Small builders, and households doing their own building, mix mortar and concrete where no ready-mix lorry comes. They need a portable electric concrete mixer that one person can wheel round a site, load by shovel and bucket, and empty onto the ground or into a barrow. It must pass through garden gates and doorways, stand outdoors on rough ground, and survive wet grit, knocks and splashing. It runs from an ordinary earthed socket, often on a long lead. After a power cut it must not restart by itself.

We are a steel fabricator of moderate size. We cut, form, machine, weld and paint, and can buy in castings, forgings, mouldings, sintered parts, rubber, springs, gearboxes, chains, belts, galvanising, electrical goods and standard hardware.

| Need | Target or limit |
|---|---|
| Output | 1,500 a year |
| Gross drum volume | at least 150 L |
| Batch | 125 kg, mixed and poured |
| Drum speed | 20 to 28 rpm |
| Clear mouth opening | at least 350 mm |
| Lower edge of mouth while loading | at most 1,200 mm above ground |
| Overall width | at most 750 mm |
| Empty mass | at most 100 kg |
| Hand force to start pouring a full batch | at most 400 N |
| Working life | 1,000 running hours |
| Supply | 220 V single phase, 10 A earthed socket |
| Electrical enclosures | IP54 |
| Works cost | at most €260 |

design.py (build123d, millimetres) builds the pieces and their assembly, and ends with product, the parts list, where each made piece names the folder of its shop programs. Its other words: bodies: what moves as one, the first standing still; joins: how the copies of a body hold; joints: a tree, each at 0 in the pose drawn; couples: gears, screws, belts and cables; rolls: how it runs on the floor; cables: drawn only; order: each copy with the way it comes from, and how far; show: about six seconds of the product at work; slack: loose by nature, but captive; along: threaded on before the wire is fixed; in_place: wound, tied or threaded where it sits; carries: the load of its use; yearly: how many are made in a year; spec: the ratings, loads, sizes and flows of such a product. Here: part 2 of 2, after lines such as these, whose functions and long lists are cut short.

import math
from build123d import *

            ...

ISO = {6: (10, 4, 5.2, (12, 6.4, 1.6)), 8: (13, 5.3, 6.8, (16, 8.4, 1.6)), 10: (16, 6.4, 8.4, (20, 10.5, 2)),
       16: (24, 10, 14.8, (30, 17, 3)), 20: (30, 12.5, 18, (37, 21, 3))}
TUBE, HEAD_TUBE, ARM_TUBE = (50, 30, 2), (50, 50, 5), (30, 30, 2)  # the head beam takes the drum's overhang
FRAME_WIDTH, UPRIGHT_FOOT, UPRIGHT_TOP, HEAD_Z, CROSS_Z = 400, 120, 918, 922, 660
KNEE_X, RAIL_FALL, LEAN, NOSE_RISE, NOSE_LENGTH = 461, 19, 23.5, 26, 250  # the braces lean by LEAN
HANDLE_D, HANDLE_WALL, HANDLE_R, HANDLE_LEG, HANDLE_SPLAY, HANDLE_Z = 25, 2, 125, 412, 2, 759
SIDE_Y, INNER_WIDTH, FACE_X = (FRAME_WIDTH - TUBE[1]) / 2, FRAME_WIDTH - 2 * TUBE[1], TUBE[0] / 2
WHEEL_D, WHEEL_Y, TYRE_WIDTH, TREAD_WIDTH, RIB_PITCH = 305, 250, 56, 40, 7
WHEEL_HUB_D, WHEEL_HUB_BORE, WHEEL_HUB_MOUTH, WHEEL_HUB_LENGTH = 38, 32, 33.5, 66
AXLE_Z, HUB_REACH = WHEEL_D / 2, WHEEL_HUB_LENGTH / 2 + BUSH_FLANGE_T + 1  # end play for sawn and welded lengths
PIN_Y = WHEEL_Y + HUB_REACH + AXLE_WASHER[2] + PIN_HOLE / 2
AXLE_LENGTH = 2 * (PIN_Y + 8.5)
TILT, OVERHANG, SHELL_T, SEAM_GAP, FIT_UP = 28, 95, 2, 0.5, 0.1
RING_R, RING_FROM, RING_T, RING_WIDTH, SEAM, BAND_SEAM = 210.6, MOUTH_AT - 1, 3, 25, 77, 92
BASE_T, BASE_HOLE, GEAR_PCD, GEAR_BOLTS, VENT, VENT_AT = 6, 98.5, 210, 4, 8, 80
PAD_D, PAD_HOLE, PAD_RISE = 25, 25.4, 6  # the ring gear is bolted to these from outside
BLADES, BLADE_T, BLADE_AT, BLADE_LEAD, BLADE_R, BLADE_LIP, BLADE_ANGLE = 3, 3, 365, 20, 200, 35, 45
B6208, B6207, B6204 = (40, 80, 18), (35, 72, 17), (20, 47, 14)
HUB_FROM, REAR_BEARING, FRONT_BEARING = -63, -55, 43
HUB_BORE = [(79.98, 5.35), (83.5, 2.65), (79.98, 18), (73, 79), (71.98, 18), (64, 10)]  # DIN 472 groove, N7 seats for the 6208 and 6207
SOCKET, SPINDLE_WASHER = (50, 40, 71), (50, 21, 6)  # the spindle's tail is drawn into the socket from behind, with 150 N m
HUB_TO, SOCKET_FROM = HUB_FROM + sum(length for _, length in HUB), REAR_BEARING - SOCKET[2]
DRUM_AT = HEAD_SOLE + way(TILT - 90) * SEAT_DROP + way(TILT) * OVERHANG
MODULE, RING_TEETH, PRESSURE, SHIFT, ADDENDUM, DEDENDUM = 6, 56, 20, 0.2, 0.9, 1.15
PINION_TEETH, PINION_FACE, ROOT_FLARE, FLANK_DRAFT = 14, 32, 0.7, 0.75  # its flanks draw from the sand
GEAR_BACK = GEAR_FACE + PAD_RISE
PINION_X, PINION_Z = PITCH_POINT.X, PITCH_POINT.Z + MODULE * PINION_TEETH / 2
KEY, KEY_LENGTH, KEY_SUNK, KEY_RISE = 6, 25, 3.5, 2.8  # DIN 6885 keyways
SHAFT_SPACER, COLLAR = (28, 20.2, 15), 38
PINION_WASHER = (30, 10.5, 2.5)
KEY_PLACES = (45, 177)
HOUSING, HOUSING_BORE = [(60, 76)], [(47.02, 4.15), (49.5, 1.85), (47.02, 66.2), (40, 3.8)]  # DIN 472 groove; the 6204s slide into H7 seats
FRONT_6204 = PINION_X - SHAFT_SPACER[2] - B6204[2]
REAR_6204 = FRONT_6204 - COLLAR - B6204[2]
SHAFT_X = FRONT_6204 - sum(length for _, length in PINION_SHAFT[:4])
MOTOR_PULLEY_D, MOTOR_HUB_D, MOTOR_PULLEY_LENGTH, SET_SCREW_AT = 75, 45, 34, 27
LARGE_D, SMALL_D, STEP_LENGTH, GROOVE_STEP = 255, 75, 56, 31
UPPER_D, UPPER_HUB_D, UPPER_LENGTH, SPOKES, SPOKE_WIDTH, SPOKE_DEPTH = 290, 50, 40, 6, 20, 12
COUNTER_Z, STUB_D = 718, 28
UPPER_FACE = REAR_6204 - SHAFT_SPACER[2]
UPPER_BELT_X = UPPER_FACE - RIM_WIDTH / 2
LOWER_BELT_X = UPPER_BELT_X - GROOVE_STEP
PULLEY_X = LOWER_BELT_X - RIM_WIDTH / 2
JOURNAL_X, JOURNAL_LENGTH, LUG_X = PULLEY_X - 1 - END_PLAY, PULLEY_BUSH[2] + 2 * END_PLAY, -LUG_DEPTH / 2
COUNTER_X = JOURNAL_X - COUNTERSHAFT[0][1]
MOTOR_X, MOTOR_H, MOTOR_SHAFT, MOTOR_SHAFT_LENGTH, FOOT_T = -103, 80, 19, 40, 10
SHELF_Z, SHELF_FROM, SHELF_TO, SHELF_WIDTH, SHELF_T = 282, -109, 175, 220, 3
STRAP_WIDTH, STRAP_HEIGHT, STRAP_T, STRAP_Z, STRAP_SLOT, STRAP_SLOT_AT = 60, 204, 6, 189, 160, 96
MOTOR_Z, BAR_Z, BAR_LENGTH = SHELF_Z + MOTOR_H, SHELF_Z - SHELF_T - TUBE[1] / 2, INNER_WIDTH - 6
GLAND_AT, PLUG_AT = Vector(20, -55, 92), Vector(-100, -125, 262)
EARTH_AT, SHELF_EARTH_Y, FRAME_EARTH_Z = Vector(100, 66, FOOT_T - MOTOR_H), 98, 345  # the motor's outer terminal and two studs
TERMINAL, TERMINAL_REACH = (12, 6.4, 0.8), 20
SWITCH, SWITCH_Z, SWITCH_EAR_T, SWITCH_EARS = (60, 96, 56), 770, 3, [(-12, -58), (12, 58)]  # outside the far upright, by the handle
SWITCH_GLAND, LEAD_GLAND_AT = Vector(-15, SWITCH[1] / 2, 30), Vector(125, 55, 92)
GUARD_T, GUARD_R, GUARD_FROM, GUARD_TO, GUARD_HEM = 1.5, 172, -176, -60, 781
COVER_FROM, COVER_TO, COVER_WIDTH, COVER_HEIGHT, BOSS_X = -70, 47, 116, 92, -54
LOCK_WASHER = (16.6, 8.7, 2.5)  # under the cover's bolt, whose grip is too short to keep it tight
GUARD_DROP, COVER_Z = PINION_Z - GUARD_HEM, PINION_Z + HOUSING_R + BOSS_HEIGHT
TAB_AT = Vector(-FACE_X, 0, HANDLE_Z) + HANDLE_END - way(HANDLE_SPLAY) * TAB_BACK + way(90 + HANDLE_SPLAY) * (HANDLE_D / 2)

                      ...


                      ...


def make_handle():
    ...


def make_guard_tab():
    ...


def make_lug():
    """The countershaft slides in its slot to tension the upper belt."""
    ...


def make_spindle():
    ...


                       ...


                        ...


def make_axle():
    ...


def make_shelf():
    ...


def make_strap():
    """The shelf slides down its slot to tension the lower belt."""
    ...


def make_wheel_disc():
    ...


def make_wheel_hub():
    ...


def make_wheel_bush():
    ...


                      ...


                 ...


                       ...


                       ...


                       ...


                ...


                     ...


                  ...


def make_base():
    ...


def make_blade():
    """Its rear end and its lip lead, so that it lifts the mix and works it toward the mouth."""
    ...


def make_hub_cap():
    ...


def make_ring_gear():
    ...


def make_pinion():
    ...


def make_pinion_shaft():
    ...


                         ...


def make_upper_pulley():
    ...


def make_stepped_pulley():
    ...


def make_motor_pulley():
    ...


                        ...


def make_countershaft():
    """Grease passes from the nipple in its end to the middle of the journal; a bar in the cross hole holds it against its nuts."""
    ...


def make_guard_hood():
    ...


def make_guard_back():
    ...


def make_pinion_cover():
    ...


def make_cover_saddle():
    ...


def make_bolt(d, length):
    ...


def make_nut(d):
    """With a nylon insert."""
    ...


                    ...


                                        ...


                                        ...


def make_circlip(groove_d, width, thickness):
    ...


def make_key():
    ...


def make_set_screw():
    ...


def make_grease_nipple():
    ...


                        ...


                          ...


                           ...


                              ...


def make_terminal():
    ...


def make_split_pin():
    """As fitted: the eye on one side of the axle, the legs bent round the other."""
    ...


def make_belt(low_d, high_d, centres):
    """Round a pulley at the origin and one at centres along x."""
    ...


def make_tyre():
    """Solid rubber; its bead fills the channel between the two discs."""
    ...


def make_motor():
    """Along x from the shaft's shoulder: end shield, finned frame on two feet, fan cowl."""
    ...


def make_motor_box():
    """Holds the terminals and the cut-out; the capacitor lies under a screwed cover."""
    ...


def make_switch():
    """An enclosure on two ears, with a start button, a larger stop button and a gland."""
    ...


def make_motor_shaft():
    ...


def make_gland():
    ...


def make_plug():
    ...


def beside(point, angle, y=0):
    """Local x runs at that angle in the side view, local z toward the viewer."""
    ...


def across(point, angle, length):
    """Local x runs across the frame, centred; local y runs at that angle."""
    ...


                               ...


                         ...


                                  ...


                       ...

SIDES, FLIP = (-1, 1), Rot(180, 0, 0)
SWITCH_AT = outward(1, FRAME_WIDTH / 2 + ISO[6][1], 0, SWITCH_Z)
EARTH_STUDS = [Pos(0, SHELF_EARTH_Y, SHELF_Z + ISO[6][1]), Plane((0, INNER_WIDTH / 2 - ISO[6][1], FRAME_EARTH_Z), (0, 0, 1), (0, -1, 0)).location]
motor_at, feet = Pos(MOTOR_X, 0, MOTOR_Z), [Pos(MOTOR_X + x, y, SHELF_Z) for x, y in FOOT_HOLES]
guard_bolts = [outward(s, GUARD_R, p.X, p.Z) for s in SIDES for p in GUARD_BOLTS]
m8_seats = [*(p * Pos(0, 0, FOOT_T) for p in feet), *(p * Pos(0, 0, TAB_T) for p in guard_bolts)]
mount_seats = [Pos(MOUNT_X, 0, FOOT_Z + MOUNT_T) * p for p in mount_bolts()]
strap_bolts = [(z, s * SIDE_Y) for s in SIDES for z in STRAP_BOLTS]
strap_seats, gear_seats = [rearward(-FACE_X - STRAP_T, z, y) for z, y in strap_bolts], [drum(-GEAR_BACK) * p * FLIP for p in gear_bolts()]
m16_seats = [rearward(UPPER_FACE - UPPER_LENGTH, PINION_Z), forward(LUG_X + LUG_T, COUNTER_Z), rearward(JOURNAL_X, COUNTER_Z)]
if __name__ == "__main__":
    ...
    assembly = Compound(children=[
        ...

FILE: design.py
        Pos(BOSS_X, 0, COVER_Z) * make_cover_saddle(),  # Cover saddle-1
        forward(LUG_X, CROSS_Z, up=1) * FLIP * make_lug(),  # Lug-1
        *[Pos(-FACE_X, s * SIDE_Y, HANDLE_Z) * make_handle() for s in SIDES],  # Handle
        *[Pos(TAB_AT + Vector(0, s * GUARD_R, 0)) * Rot(0, -HANDLE_SPLAY, 90 - 90 * s) * make_guard_tab() for s in SIDES],  # Guard tab

        *[forward(-FACE_X, z, y) * make_crush_tube() for z, y in strap_bolts],  # Crush tube
        outward(1, 0) * Rot(0, 0, 90) * make_axle(),  # Axle-1
        *[outward(s, FRAME_WIDTH / 2) * make_axle_spacer() for s in SIDES],  # Axle spacer
        *[outward(s, WHEEL_Y - WHEEL_HUB_LENGTH / 2) * make_wheel_hub() for s in SIDES],  # Wheel hub
        *[outward(s, WHEEL_Y) * Rot(0, 0, 6 * s) * Rot(a, 0, 0) * make_wheel_disc() for s in SIDES for a in (0, 180)],  # Wheel disc
        *[outward(s, WHEEL_Y) * make_tyre() for s in SIDES],  # Tyre
        *[outward(s, WHEEL_Y) * Rot(a, 0, 0) * Pos(0, 0, WHEEL_HUB_LENGTH / 2) * make_wheel_bush() for s in SIDES for a in (0, 180)],  # Wheel bush
        *[outward(s, WHEEL_Y + HUB_REACH) * make_axle_washer() for s in SIDES],  # Axle washer
        *[Pos(0, s * PIN_Y, AXLE_Z) * make_split_pin() for s in SIDES],  # Split pin
        drum() * make_hub(),  # Hub-1
        drum() * make_base(),  # Base-1
        *[drum(-PAD_RISE) * p * make_gear_pad() for p in gear_bolts()],  # Gear pad
        drum() * make_inner_cone(),  # Inner cone-1
        drum(HUB_TO) * make_hub_cap(),  # Hub cap-1
        drum(0, SEAM) * make_rear_cone(),  # Rear cone-1
        drum(0, BAND_SEAM) * make_band(),  # Band-1
        drum(0, SEAM) * make_mouth_cone(),  # Mouth cone-1
        drum(0, SEAM) * make_mouth_ring(),  # Mouth ring-1
        *[drum(BLADE_AT, SEAM + 360 / BLADES * (n + 0.5)) * Plane.ZX.location * Rot(0, -BLADE_LEAD, 0) * make_blade() for n in range(BLADES)],  # Blade
        drum(-GEAR_BACK) * make_ring_gear(),  # Ring gear-1
        *[p * Pos(0, 0, ISO[10][3][2]) * make_bolt(10, 45) for p in gear_seats],  # Gear bolt
        drum() * make_spindle(),  # Spindle-1
        drum(REAR_BEARING) * make_inner_ring(*B6208),  # Rear bearing inner-1
        drum(REAR_BEARING) * make_outer_ring(*B6208),  # Rear bearing outer-1
        drum(FRONT_BEARING) * make_inner_ring(*B6207),  # Front bearing inner-1
        drum(FRONT_BEARING) * make_outer_ring(*B6207),  # Front bearing outer-1
        drum(REAR_BEARING - 2.5) * make_circlip(HUB_BORE[1][0], 6, 2.5),  # Hub circlip-1
        drum(SOCKET_FROM) * FLIP * make_spindle_washer(),  # Spindle washer-1
        drum(SOCKET_FROM - SPINDLE_WASHER[2]) * FLIP * make_bolt(20, 50),  # Spindle screw-1
        forward(SHAFT_X, PINION_Z) * make_pinion_shaft(),  # Pinion shaft-1
        *[forward(x, PINION_Z) * make_inner_ring(*B6204) for x in (REAR_6204, FRONT_6204)],  # Shaft bearing inner
        *[forward(x, PINION_Z) * make_outer_ring(*B6204) for x in (REAR_6204, FRONT_6204)],  # Shaft bearing outer
        rearward(REAR_6204, PINION_Z) * make_circlip(HOUSING_BORE[1][0], 4.4, 1.75),  # Housing circlip-1
        *[forward(x, PINION_Z) * make_shaft_spacer() for x in (UPPER_FACE, PINION_X - SHAFT_SPACER[2])],  # Shaft spacer
        *[forward(SHAFT_X + z, PINION_Z) * make_key() for z in KEY_PLACES],  # Key
        forward(PINION_X, PINION_Z) * make_pinion(),  # Pinion-1
        forward(PINION_X + PINION_FACE, PINION_Z) * make_pinion_washer(),  # Pinion washer-1
        forward(PINION_X + PINION_FACE + PINION_WASHER[2], PINION_Z) * Rot(0, 0, 30) * make_nut(10),  # Pinion nut-1
        rearward(UPPER_FACE, PINION_Z) * make_upper_pulley(),  # Upper pulley-1
        forward(COUNTER_X, COUNTER_Z) * Rot(0, 0, 90) * make_countershaft(),  # Countershaft-1
        forward(PULLEY_X, COUNTER_Z) * make_stepped_pulley(),  # Stepped pulley-1
        forward(PULLEY_X - 1, COUNTER_Z) * make_pulley_bush(),  # Pulley bush-1
        *[p * make_washer(16) for p in (*m16_seats, rearward(LUG_X, COUNTER_Z))],  # Washer M16
        *[p * Pos(0, 0, ISO[16][3][2]) * make_nut(16) for p in m16_seats],  # Nut M16
        rearward(COUNTER_X, COUNTER_Z) * make_grease_nipple(),  # Grease nipple-1

        Pos(0, 0, SHELF_Z - SHELF_T) * make_shelf(),  # Shelf-1
        across((0, 0, BAR_Z), 0, BAR_LENGTH) * make_shelf_bar(),  # Shelf bar-1
        *[beside((FACE_X, 0, BAR_Z), 0, s * (SHELF_WIDTH - ARM_TUBE[0]) / 2) * make_shelf_arm() for s in SIDES],  # Shelf arm
        *[forward(-FACE_X - STRAP_T / 2, STRAP_Z, s * SIDE_Y, 1) * Rot(90 - 90 * s, 0, 0) * make_strap() for s in SIDES],  # Strap
        *[p * Pos(0, 0, ISO[10][3][2]) * make_bolt(10, 70) for p in strap_seats],  # Strap bolt
        *[p * make_washer(10) for p in strap_seats + gear_seats],  # Washer M10
        *[forward(FACE_X, z, y) * make_nut(10) for z, y in strap_bolts],  # Strap nut
        motor_at * make_motor(),  # Motor-1
        motor_at * make_motor_box(),  # Motor box-1
        *[motor_at * Pos(p) * Rot(a, 0, 0) * make_gland() for p, a in ((GLAND_AT, 90), (LEAD_GLAND_AT, -90))],  # Gland
        forward(MOTOR_X, MOTOR_Z, up=1) * make_motor_shaft(),  # Motor shaft-1
        Pos(PLUG_AT) * make_plug(),  # Plug-1
        SWITCH_AT * make_switch(),  # Switch-1
        *[SWITCH_AT * Pos(p) * FLIP * make_bolt(6, 12) for p in SWITCH_EARS],  # Ear stud

        *[SWITCH_AT * Pos(*p, SWITCH_EAR_T) * make_nut(6) for p in SWITCH_EARS],  # Ear nut
        *[p * FLIP * make_bolt(6, 10) for p in EARTH_STUDS],  # Earth stud
        *[p * make_terminal() for p in EARTH_STUDS],  # Earth terminal
        *[p * Pos(0, 0, TERMINAL[2]) * make_nut(6) for p in EARTH_STUDS],  # Earth nut
        forward(PULLEY_X, MOTOR_Z, up=1) * make_motor_pulley(),  # Motor pulley-1
        Pos(PULLEY_X + SET_SCREW_AT, 0, MOTOR_Z + MOTOR_SHAFT / 2 - KEY_SUNK + KEY + 10) * make_set_screw(),  # Set screw-1
        *[p * Pos(0, 0, -SHELF_T) * FLIP * make_bolt(8, 25) for p in feet],  # Motor bolt
        forward(LOWER_BELT_X, MOTOR_Z, up=1) * make_belt(MOTOR_PULLEY_D, LARGE_D, COUNTER_Z - MOTOR_Z),  # Lower belt-1
        forward(UPPER_BELT_X, COUNTER_Z, up=1) * make_belt(SMALL_D, UPPER_D, PINION_Z - COUNTER_Z),  # Upper belt-1
        Pos(BOSS_X, 0, COVER_Z + GUARD_T) * make_pinion_cover(),  # Pinion cover-1
        Pos(0, 0, PINION_Z) * make_guard_hood(),  # Guard hood-1
        Plane.YZ.offset(GUARD_FROM - GUARD_T).location * Pos(0, PINION_Z, 0) * make_guard_back(),  # Guard back-1
        *[p * Pos(0, 0, -GUARD_T) * FLIP * make_bolt(8, 16) for p in guard_bolts],  # Guard bolt
        Pos(BOSS_X, 0, COVER_Z + GUARD_T) * make_cover_lock_washer(),  # Cover lock washer-1
        Pos(BOSS_X, 0, COVER_Z + GUARD_T + LOCK_WASHER[2]) * make_bolt(8, 16),  # Cover bolt-1
        *[p * make_washer(8) for p in m8_seats + mount_seats],  # Washer M8
        *[p * Pos(0, 0, ISO[8][3][2]) * make_nut(8) for p in m8_seats],  # Nut M8
    ])


def names(piece, count): return [f"{piece}-{n}" for n in range(1, count + 1)]
def each(*pieces): return [f"{piece}-1" for piece in pieces]
def bearing(name, n=1): return [f"{name} inner-{n}", f"{name} outer-{n}"]
def put(copies, come, travel=60): return [{"put": [copy], "from": list(come), "travel": travel} for copy in copies]
def together(copies, come, travel): return [{"put": copies, "from": list(come), "travel": travel}]
def group(name, steps, come, travel): return [{"group": name, "steps": steps}, *put(["@" + name], come, travel)]
def welds(copy, *others): return [[copy, other, "weld"] for other in others]


def made(material, finish, *pieces):
    return {p: {"folder": p.lower().replace(" ", "_"), "material": material, "finish": finish} for p in pieces}


def bought(name, finish, *pieces, **more):
    return {p: {"bought": name, "finish": finish, **more} for p in pieces}


YELLOW, ORANGE, BLACK, ZINC, STEEL = "#e3a012 paint", "#e8681a paint", "#1d1d1f paint", "zinc steel", "mild steel S235"
X, Y, Z, AXIS = Vector(1, 0, 0), Vector(0, 1, 0), Vector(0, 0, 1), way(TILT)
MOTOR = "induction motor IEC 80 B3 long stack, 220 V 1100 W 1400 rpm IP54, wired with capacitor, thermal cut-out, 8 A breaker and earth terminals"
PAIRS = list(enumerate(SIDES, 1))
gland, earth = Vector(MOTOR_X, 0, MOTOR_Z) + GLAND_AT - Y * 20, Vector(MOTOR_X, 0, MOTOR_Z) + EARTH_AT + Z * 6
lead, switch_lead = Vector(MOTOR_X, 0, MOTOR_Z) + LEAD_GLAND_AT + Y * 20, (SWITCH_AT * Pos(SWITCH_GLAND + Y * 20)).position
shelf_earth, frame_earth = ((p * Pos(TERMINAL_REACH, 0, 2.4)).position for p in EARTH_STUDS)

product = {
    "name": "Electric concrete mixer, 150 L",
    "yearly": 1500,
    "pieces": {
        **made(STEEL, YELLOW, "Upright", "Rail", "Brace", "Near nose", "Far nose", "Nose bar", "Head beam", "Head cap", "Crossmember",
               "Spindle seat", "Spindle socket", "Post", "Post plate", "Housing", "Housing foot", "Cover boss", "Cover saddle", "Lug", "Handle",
               "Guard tab", "Crush tube", "Axle spacer", "Shelf", "Shelf bar", "Shelf arm", "Strap", "Hub", "Base", "Gear pad", "Rear cone", "Band",
               "Mouth cone", "Mouth ring", "Blade", "Hub cap"),
        **made("steel DC01", YELLOW, "Inner cone"),
        **made("structural steel S355", ZINC, "Spindle"),
        **made("structural steel S355", "blackened steel", "Axle"),
        **made(STEEL, ORANGE, "Wheel hub"),
        **made("steel DC01", ORANGE, "Wheel disc"),
        **made("sintered bronze", "bronze", "Wheel bush"),
        **made("cast iron", YELLOW, "Ring gear", "Pinion"),
        **made(STEEL, ZINC, "Housing shim", "Shaft spacer"),
        **made("alloy steel 42CrMo4", ZINC, "Pinion shaft"),  # from bar that is sold quenched and tempered, about 30 HRC
        **made("steel C45", ZINC, "Countershaft"),
        **made("aluminium A356", "aluminium", "Upper pulley", "Stepped pulley"),
        **made("aluminium 6061-T6", "aluminium", "Motor pulley"),
        **made("phosphor bronze", "bronze", "Pulley bush"),
        **made("steel DC01", BLACK, "Guard hood", "Guard back"),
        **made("steel DC01", "#3c3d40 paint", "Pinion cover"),
        **bought(MOTOR, "#124a8c paint", "Motor", material="aluminium", grams=11000),
        **bought(MOTOR, "black plastic", "Motor box", material="ABS V0", grams=600),
        **bought(MOTOR, "white plastic", "Gland", material="PA6", grams=10),
        **bought(MOTOR, "steel", "Motor shaft", material="steel", grams=240),
        **bought("two-pole no-volt start and stop switch 250 V 16 A, in an IP54 enclosure with gland", "black plastic", "Switch", material="ABS V0", grams=250),
        **bought("earthed plug 10 A 250 V, moulded on its cord", "black plastic", "Plug", material="PVC", grams=40),
        **bought("solid rubber tyre 12 x 2.25 inch", "black rubber", "Tyre", material="rubber NR"),
        **bought("cogged V-belt AX47, 13 x 1200 inside", "black rubber", "Lower belt", material="rubber"),
        **bought("cogged V-belt AX50, 13 x 1270 inside", "black rubber", "Upper belt", material="rubber"),
        **bought("sealed ball bearing 6208-2RS C3, 40 x 80 x 18", "steel", "Rear bearing inner", "Rear bearing outer", material="steel"),
        **bought("sealed ball bearing 6207-2RS C3, 35 x 72 x 17", "steel", "Front bearing inner", "Front bearing outer", material="steel"),
        **bought("BEARING 6204", "steel", "Shaft bearing inner", "Shaft bearing outer"),  # sealed, 2RS
        **bought("heavy washer DIN 6340 M20, 21 x 50 x 6, hardened", ZINC, "Spindle washer", material="steel"),
        **bought("circlip DIN 472 80 x 2.5", "blackened steel", "Hub circlip", material="spring steel", flexible=True),
        **bought("circlip DIN 472 47 x 1.75", "blackened steel", "Housing circlip", material="spring steel", flexible=True),
        **bought("parallel key DIN 6885 A 6 x 6 x 25", "steel", "Key", material="steel"),
        **bought("split pin ISO 1234 4 x 40", ZINC, "Split pin", material="steel", set=True),
        **bought("plain washer 26 x 47 x 3", "blackened steel", "Axle washer", material="steel"),
        **bought("wide washer ISO 7093 M10", ZINC, "Pinion washer", material="steel"),
        **bought("grease nipple DIN 71412 A M6", ZINC, "Grease nipple", material="steel",
                 threads=[{"male": True, "d": 6, "pitch": 1, "from": [0, 0, 0], "to": [0, 0, -5.5]}]),
        **bought("crimped ring terminal M6, 2.5 mm2", "tinned copper", "Earth terminal", material="copper"),
        **bought("wedge-locking washer pair DIN 25201 M8, 8.7 x 16.6 x 2.5", ZINC, "Cover lock washer", material="steel"),
        **bought("ISO4017 M20x50", ZINC, "Spindle screw"),  # these five are set with thread-locker
        **bought("ISO4017 M10x45", ZINC, "Gear bolt"),
        **bought("ISO4017 M8x25", ZINC, "Housing bolt"),
        **bought("ISO4017 M8x16", ZINC, "Cover bolt"),
        **bought("ISO4026 M6x10", ZINC, "Set screw"),
        **bought("ISO4017 M6x10", "steel", "Earth stud"),  # class 4.6, unplated, as it is welded; masked from the paint
        **bought("ISO4017 M6x12", "steel", "Ear stud"),  # likewise
        **{piece: {"bought": name, "finish": ZINC} for piece, name in {
            "Pinion nut": "ISO7040 M10", "Ear nut": "ISO7040 M6",
            "Washer M16": "ISO7089 M16", "Nut M16": "ISO7040 M16", "Strap bolt": "ISO4017 M10x70", "Washer M10": "ISO7089 M10",
            "Strap nut": "ISO7040 M10", "Motor bolt": "ISO4017 M8x25", "Guard bolt": "ISO4017 M8x16", "Washer M8": "ISO7089 M8",
            "Nut M8": "ISO7040 M8", "Earth nut": "ISO7040 M6"}.items()}},
    "bodies": {
        "frame": ["Upright-1"],
        "rotor": each("Motor shaft", "Motor pulley", "Set screw"),
        "stepped pulley": each("Stepped pulley", "Pulley bush"),
        "pinion": [*each("Pinion shaft", "Pinion", "Pinion washer", "Pinion nut", "Upper pulley", "Washer M16", "Nut M16"),
                   *names("Shaft bearing inner", 2), *names("Shaft spacer", 2), *names("Key", 2)],
        "drum": [*each("Hub", "Base", "Inner cone", "Rear cone", "Band", "Mouth cone", "Mouth ring", "Ring gear", "Rear bearing outer",
                       "Front bearing outer", "Hub circlip", "Hub cap"), *names("Blade", BLADES), *names("Gear pad", GEAR_BOLTS),
                 *names("Gear bolt", GEAR_BOLTS), *names("Washer M10", 8)[4:]],
        "plug": ["Plug-1"],
        **{f"wheel {n}": [f"Wheel hub-{n}", f"Tyre-{n}", *(f"{p}-{2 * n - k}" for p in ("Wheel disc", "Wheel bush") for k in (0, 1))] for n in (1, 2)}},
    "joins": [  # all welds are MIG
        *(j for n, nose in ((1, "Near nose-1"), (2, "Far nose-1")) for j in [
            *welds(f"Upright-{n}", "Crossmember-1", "Head beam-1", "Axle-1", f"Rail-{n}", f"Brace-{n}", f"Handle-{n}",
                   f"Axle spacer-{n}", f"Crush tube-{2 * n - 1}", f"Crush tube-{2 * n}"),
            *welds(f"Rail-{n}", f"Brace-{n}", nose), *welds("Nose bar-1", nose), *welds("Head beam-1", f"Brace-{n}", f"Head cap-{n}"),
            *welds(f"Handle-{n}", f"Guard tab-{n}"), *welds("Shelf bar-1", f"Strap-{n}", f"Shelf arm-{n}"), *welds("Shelf-1", f"Shelf arm-{n}"),
            *welds(f"Wheel disc-{2 * n}", f"Wheel disc-{2 * n - 1}"), *welds(f"Wheel hub-{n}", f"Wheel disc-{2 * n - 1}", f"Wheel disc-{2 * n}"),
            *([f"Wheel bush-{2 * n - k}", f"Wheel hub-{n}", "press"] for k in (0, 1)),
            [f"Shaft bearing inner-{n}", "Pinion shaft-1", "press"]]),
        *welds("Head beam-1", "Spindle seat-1", "Post-1"), *welds("Spindle socket-1", "Spindle seat-1"), *welds("Post plate-1", "Post-1"),
        *welds("Housing-1", "Cover boss-1", *names("Housing foot", 2)),
        *welds("Lug-1", "Crossmember-1"), *welds("Shelf-1", "Shelf bar-1"), *welds("Guard hood-1", "Guard back-1"),
        *welds("Cover saddle-1", "Cover boss-1"), *welds("Earth stud-1", "Shelf-1"), *welds("Upright-2", "Earth stud-2", *names("Ear stud", 2)),
        *welds("Base-1", "Hub-1", "Inner cone-1", "Rear cone-1", *names("Gear pad", GEAR_BOLTS)), *welds("Hub-1", "Inner cone-1", "Hub cap-1"),
        *welds("Band-1", "Rear cone-1", "Mouth cone-1"), *welds("Mouth cone-1", "Mouth ring-1"),
        *(j for blade in names("Blade", BLADES) for j in welds(blade, "Rear cone-1", "Mouth cone-1")),
        ["Rear bearing outer-1", "Hub-1", "press"], ["Front bearing outer-1", "Hub-1", "press"], ["Pulley bush-1", "Stepped pulley-1", "press"]],
    "joints": [
        {"name": "motor", "type": "hinge", "on": "frame", "moves": "rotor", "at": [MOTOR_X, 0, MOTOR_Z], "axis": X},
        {"name": "countershaft", "type": "hinge", "on": "frame", "moves": "stepped pulley", "at": [UPPER_BELT_X, 0, COUNTER_Z], "axis": X},
        {"name": "pinion", "type": "hinge", "on": "frame", "moves": "pinion", "at": [FRONT_6204, 0, PINION_Z], "axis": X},
        {"name": "drum", "type": "hinge", "on": "frame", "moves": "drum", "at": DRUM_AT, "axis": AXIS},
        {"name": "plug", "type": "ball", "on": "frame", "moves": "plug", "at": PLUG_AT + Z * 36, "axis": Z, "slack": True},
        *({"name": f"wheel {n}", "type": "hinge", "on": "frame", "moves": f"wheel {n}", "at": [0, s * WHEEL_Y, AXLE_Z], "axis": Y} for n, s in PAIRS)],
    "couples": [  # to tension the belts the countershaft slides 20 each way, the shelf 31 up and 69 down; both stand as clamped
        {"follows": "countershaft", "drive": "motor", "between": ["Stepped pulley-1", "Motor pulley-1"], "belt": "Lower belt-1"},
        {"follows": "pinion", "drive": "countershaft", "between": ["Upper pulley-1", "Stepped pulley-1"], "belt": "Upper belt-1"},
        {"follows": "drum", "drive": "pinion", "ratio": -PINION_TEETH / RING_TEETH, "between": ["Ring gear-1", "Pinion-1"]}],
    # To pour, the whole machine is tipped by its handles and held all the way: a full batch takes about 373 N to lift, and pulls forward from 12 degrees.
    # At 26 it stands on its noses; it balances on its nose bar at 43 (at 31 with a stiff batch still in it) and drains from 49. There is no further stop.
    "rolls": {"along": X, "wheels": [["wheel 1", "Tyre-1"], ["wheel 2", "Tyre-2"]]},
    "cables": [{"d": 8, "finish": "black rubber", "through": [  # three cores: live, neutral and earth, hanging in a coil
        ["frame", gland, -Y], ["frame", gland + Vector(-8, -35, -45), -Z], ["frame", [-100, -118, 345], [0.4, 0, -1]],
        ["frame", [-68, -122, 318], X], ["frame", [-52, -126, 338], [-0.3, 0, 1]], ["frame", [-85, -132, 368], [-1, 0, 0.3]],
        ["frame", [-112, -134, 392], [0.2, 0, 1]], ["frame", [-92, -136, 408], X], ["frame", [-76, -142, 382], [-0.3, 0, -1]],
        ["frame", [-98, -136, 335], [-0.3, 0.3, -1]], ["plug", PLUG_AT + Z * 36, -Z]]},
        {"d": 8, "finish": "black rubber", "through": [  # four cores: live and neutral to the switch and back, with slack for the shelf's travel
            ["frame", lead, Y], ["frame", [38, 140, 415], Y], ["frame", [34, 206, 420], [-0.6, 1, 0.2]], ["frame", [-5, 224, 480], Z], ["frame", switch_lead, Z]]},
        {"d": 3.5, "finish": "green plastic", "through": [  # earth leads to the shelf and, with slack for its travel, to the frame
            ["frame", earth, Z], ["frame", earth + Vector(22, 14, 14), X], ["frame", shelf_earth + Vector(16, -8, 8), Y], ["frame", shelf_earth, -X]]},
        {"d": 3.5, "finish": "green plastic", "through": [
            ["frame", earth, Z], ["frame", earth + Vector(0, 30, 45), Z], ["frame", frame_earth + Vector(0, -32, 40), Y], ["frame", frame_earth, -Z]]}],
    "order": [
        {"put": ["Upright-1"]}, *put(["Crossmember-1", "Upright-2"], Y), *put(["Axle-1"], Y, AXLE_LENGTH), *put(names("Rail", 2) + names("Crush tube", 4), X),
        *put(["Head beam-1"], way(LEAN)), *put(["Near nose-1", "Far nose-1", "Nose bar-1"], way(NOSE_RISE)),
        *(step for n, s in PAIRS for step in [*put([f"Brace-{n}", f"Head cap-{n}"], Y * s), *put([f"Axle spacer-{n}"], Y * s, 120)]),
        *group("seat", [{"put": ["Spindle seat-1"]}, *put(["Spindle socket-1"], AXIS, 80)], way(TILT - 90), 60), *put(["Post-1", "Post plate-1"], Z),
        *put(["Lug-1"], Z), *put(names("Handle", 2), -X), *put(names("Guard tab", 2), Z), *put(["Earth stud-2"], -Y), *put(names("Ear stud", 2), Y),
        *(step for n, s in PAIRS for step in [
            *group(f"wheel {n}", [{"put": [f"Wheel hub-{n}"]}, *put([f"Wheel disc-{2 * n - 1}"], Y * s), *put([f"Wheel disc-{2 * n}"], Y * -s),
                                  *put([f"Tyre-{n}"], Y * s, 80),  # stretched over the rim with a cone, once that is painted
                                  *put([f"Wheel bush-{2 * n - 1}"], Y * s), *put([f"Wheel bush-{2 * n}"], Y * -s)], Y * s, 120),
            *put([f"Axle washer-{n}"], Y * s), *put([f"Split pin-{n}"], Z, 45)]),
        *group("drum", [{"put": ["Hub-1"]}, *put(["Base-1", *names("Gear pad", GEAR_BOLTS)], -AXIS, 100),
                        *put(["Inner cone-1", "Hub cap-1"], AXIS, 100),  # seats and pads are then machined in one set-up
                        *put(["Rear cone-1", "Band-1"], AXIS, 150), *put(names("Blade", BLADES), AXIS, 300), *put(["Mouth cone-1", "Mouth ring-1"], AXIS, 300),
                        *together(bearing("Front bearing"), -AXIS, 140), *put(["Spindle-1"], -AXIS, 140),
                        *together(bearing("Rear bearing"), -AXIS, 100),  # pressed by its outer ring
                        *put(["Hub circlip-1", "Ring gear-1"], -AXIS, 120), *put(names("Washer M10", 8)[4:] + names("Gear bolt", GEAR_BOLTS), -AXIS)], AXIS, 120),
        *put(["Spindle washer-1", "Spindle screw-1"], -AXIS), *put(["Housing shim-1"], Z),
        *group("pinion unit", [
            {"put": ["Housing-1"]}, *put(["Housing foot-1"], -Y), *put(["Housing foot-2"], Y), *put(["Cover boss-1", "Cover saddle-1"], Z),  # bored once welded
            *group("pinion shaft", [{"put": ["Pinion shaft-1"]}, *together(bearing("Shaft bearing", 1), -X, 110),
                                    *together(bearing("Shaft bearing", 2), X, 100)], -X, 160),  # pushed in by hand
            *put(["Housing circlip-1", "Shaft spacer-1"], -X, 100), *put(["Shaft spacer-2"], X, 80), *put(names("Key", 2), -Z),
            *put(["Pinion-1", "Pinion washer-1", "Pinion nut-1"], X)], Z, 100),  # lowered into mesh, and lifted out to free the drum
        *put(names("Washer M8", 12)[8:] + names("Housing bolt", 4), Z, 28),
        *put(["Upper pulley-1", "Washer M16-1", "Nut M16-1"], -X, 80),
        *put(["Washer M16-4", "Countershaft-1"], -X), *put(["Washer M16-2", "Nut M16-2"], X),
        *group("stepped pulley", [{"put": ["Stepped pulley-1"]}, *put(["Pulley bush-1"], X, 70)], -X, 100),
        *put(["Washer M16-3", "Nut M16-3", "Grease nipple-1"], -X),
        *group("shelf", [{"put": ["Shelf bar-1"]}, *put(names("Shelf arm", 2), X), *put(names("Strap", 2), -X), *put(["Shelf-1", "Earth stud-1"], Z),
                         *group("motor", [{"put": each("Motor", "Motor box", "Motor shaft") + names("Gland", 2)}, *put(["Motor pulley-1"], -X), *put(["Set screw-1"], Z, 20)], Z, 60),
                         *put(names("Motor bolt", 4), -Z), *put(names("Washer M8", 4) + names("Nut M8", 4), Z, 13)], -X, 320),
        *put(names("Washer M10", 4) + names("Strap bolt", 4), -X, 90), *put(["Switch-1", *names("Ear nut", 2)], Y),
        *({"put": [nut], "path": [X * 15, Z * 100]} for nut in names("Strap nut", 4)[::-1]),
        *put(["Earth terminal-1", "Earth nut-1"], Z, 15), *put(["Earth terminal-2", "Earth nut-2"], -Y, 15),
        {"put": ["Upper belt-1"], "in_place": "wound"}, {"put": ["Lower belt-1"], "in_place": "wound"},  # endless, slipped over the rims while slack
        *put(["Plug-1"], -Y),  # comes on the motor's cord
        *put(["Pinion cover-1", "Cover lock washer-1", "Cover bolt-1"], Z, 100),
        *group("guard", [{"put": ["Guard hood-1"]}, *put(["Guard back-1"], -X)], Z, 480),
        *(step for n, s in enumerate((-1, -1, 1, 1), 1) for step in [*put([f"Guard bolt-{n}"], Y * -s, 25), *put([f"Washer M8-{n + 4}", f"Nut M8-{n + 4}"], Y * s)])],
    "show": [{"move": {"motor": 50400}, "seconds": 6, "steady": True}],
    "carries": [{"on": ["Band-1", "Rear cone-1"], "newtons": 1230}],  # a batch of 125 kg, in and out by the open mouth
    "spec": {"size": [1425, 680, 1427], "volts": 220, "watts": 1100, "ip": 54, "grams": 103000,
             "work": [{"drive": "motor", "by": "motor", "out": "drum", "travel": 6, "newtons": 150000, "rated": 7500}],  # a motor turn; N mm
             "loads": [{"joint": "drum", "newton_metres": 150}]}}  # the batch's drag
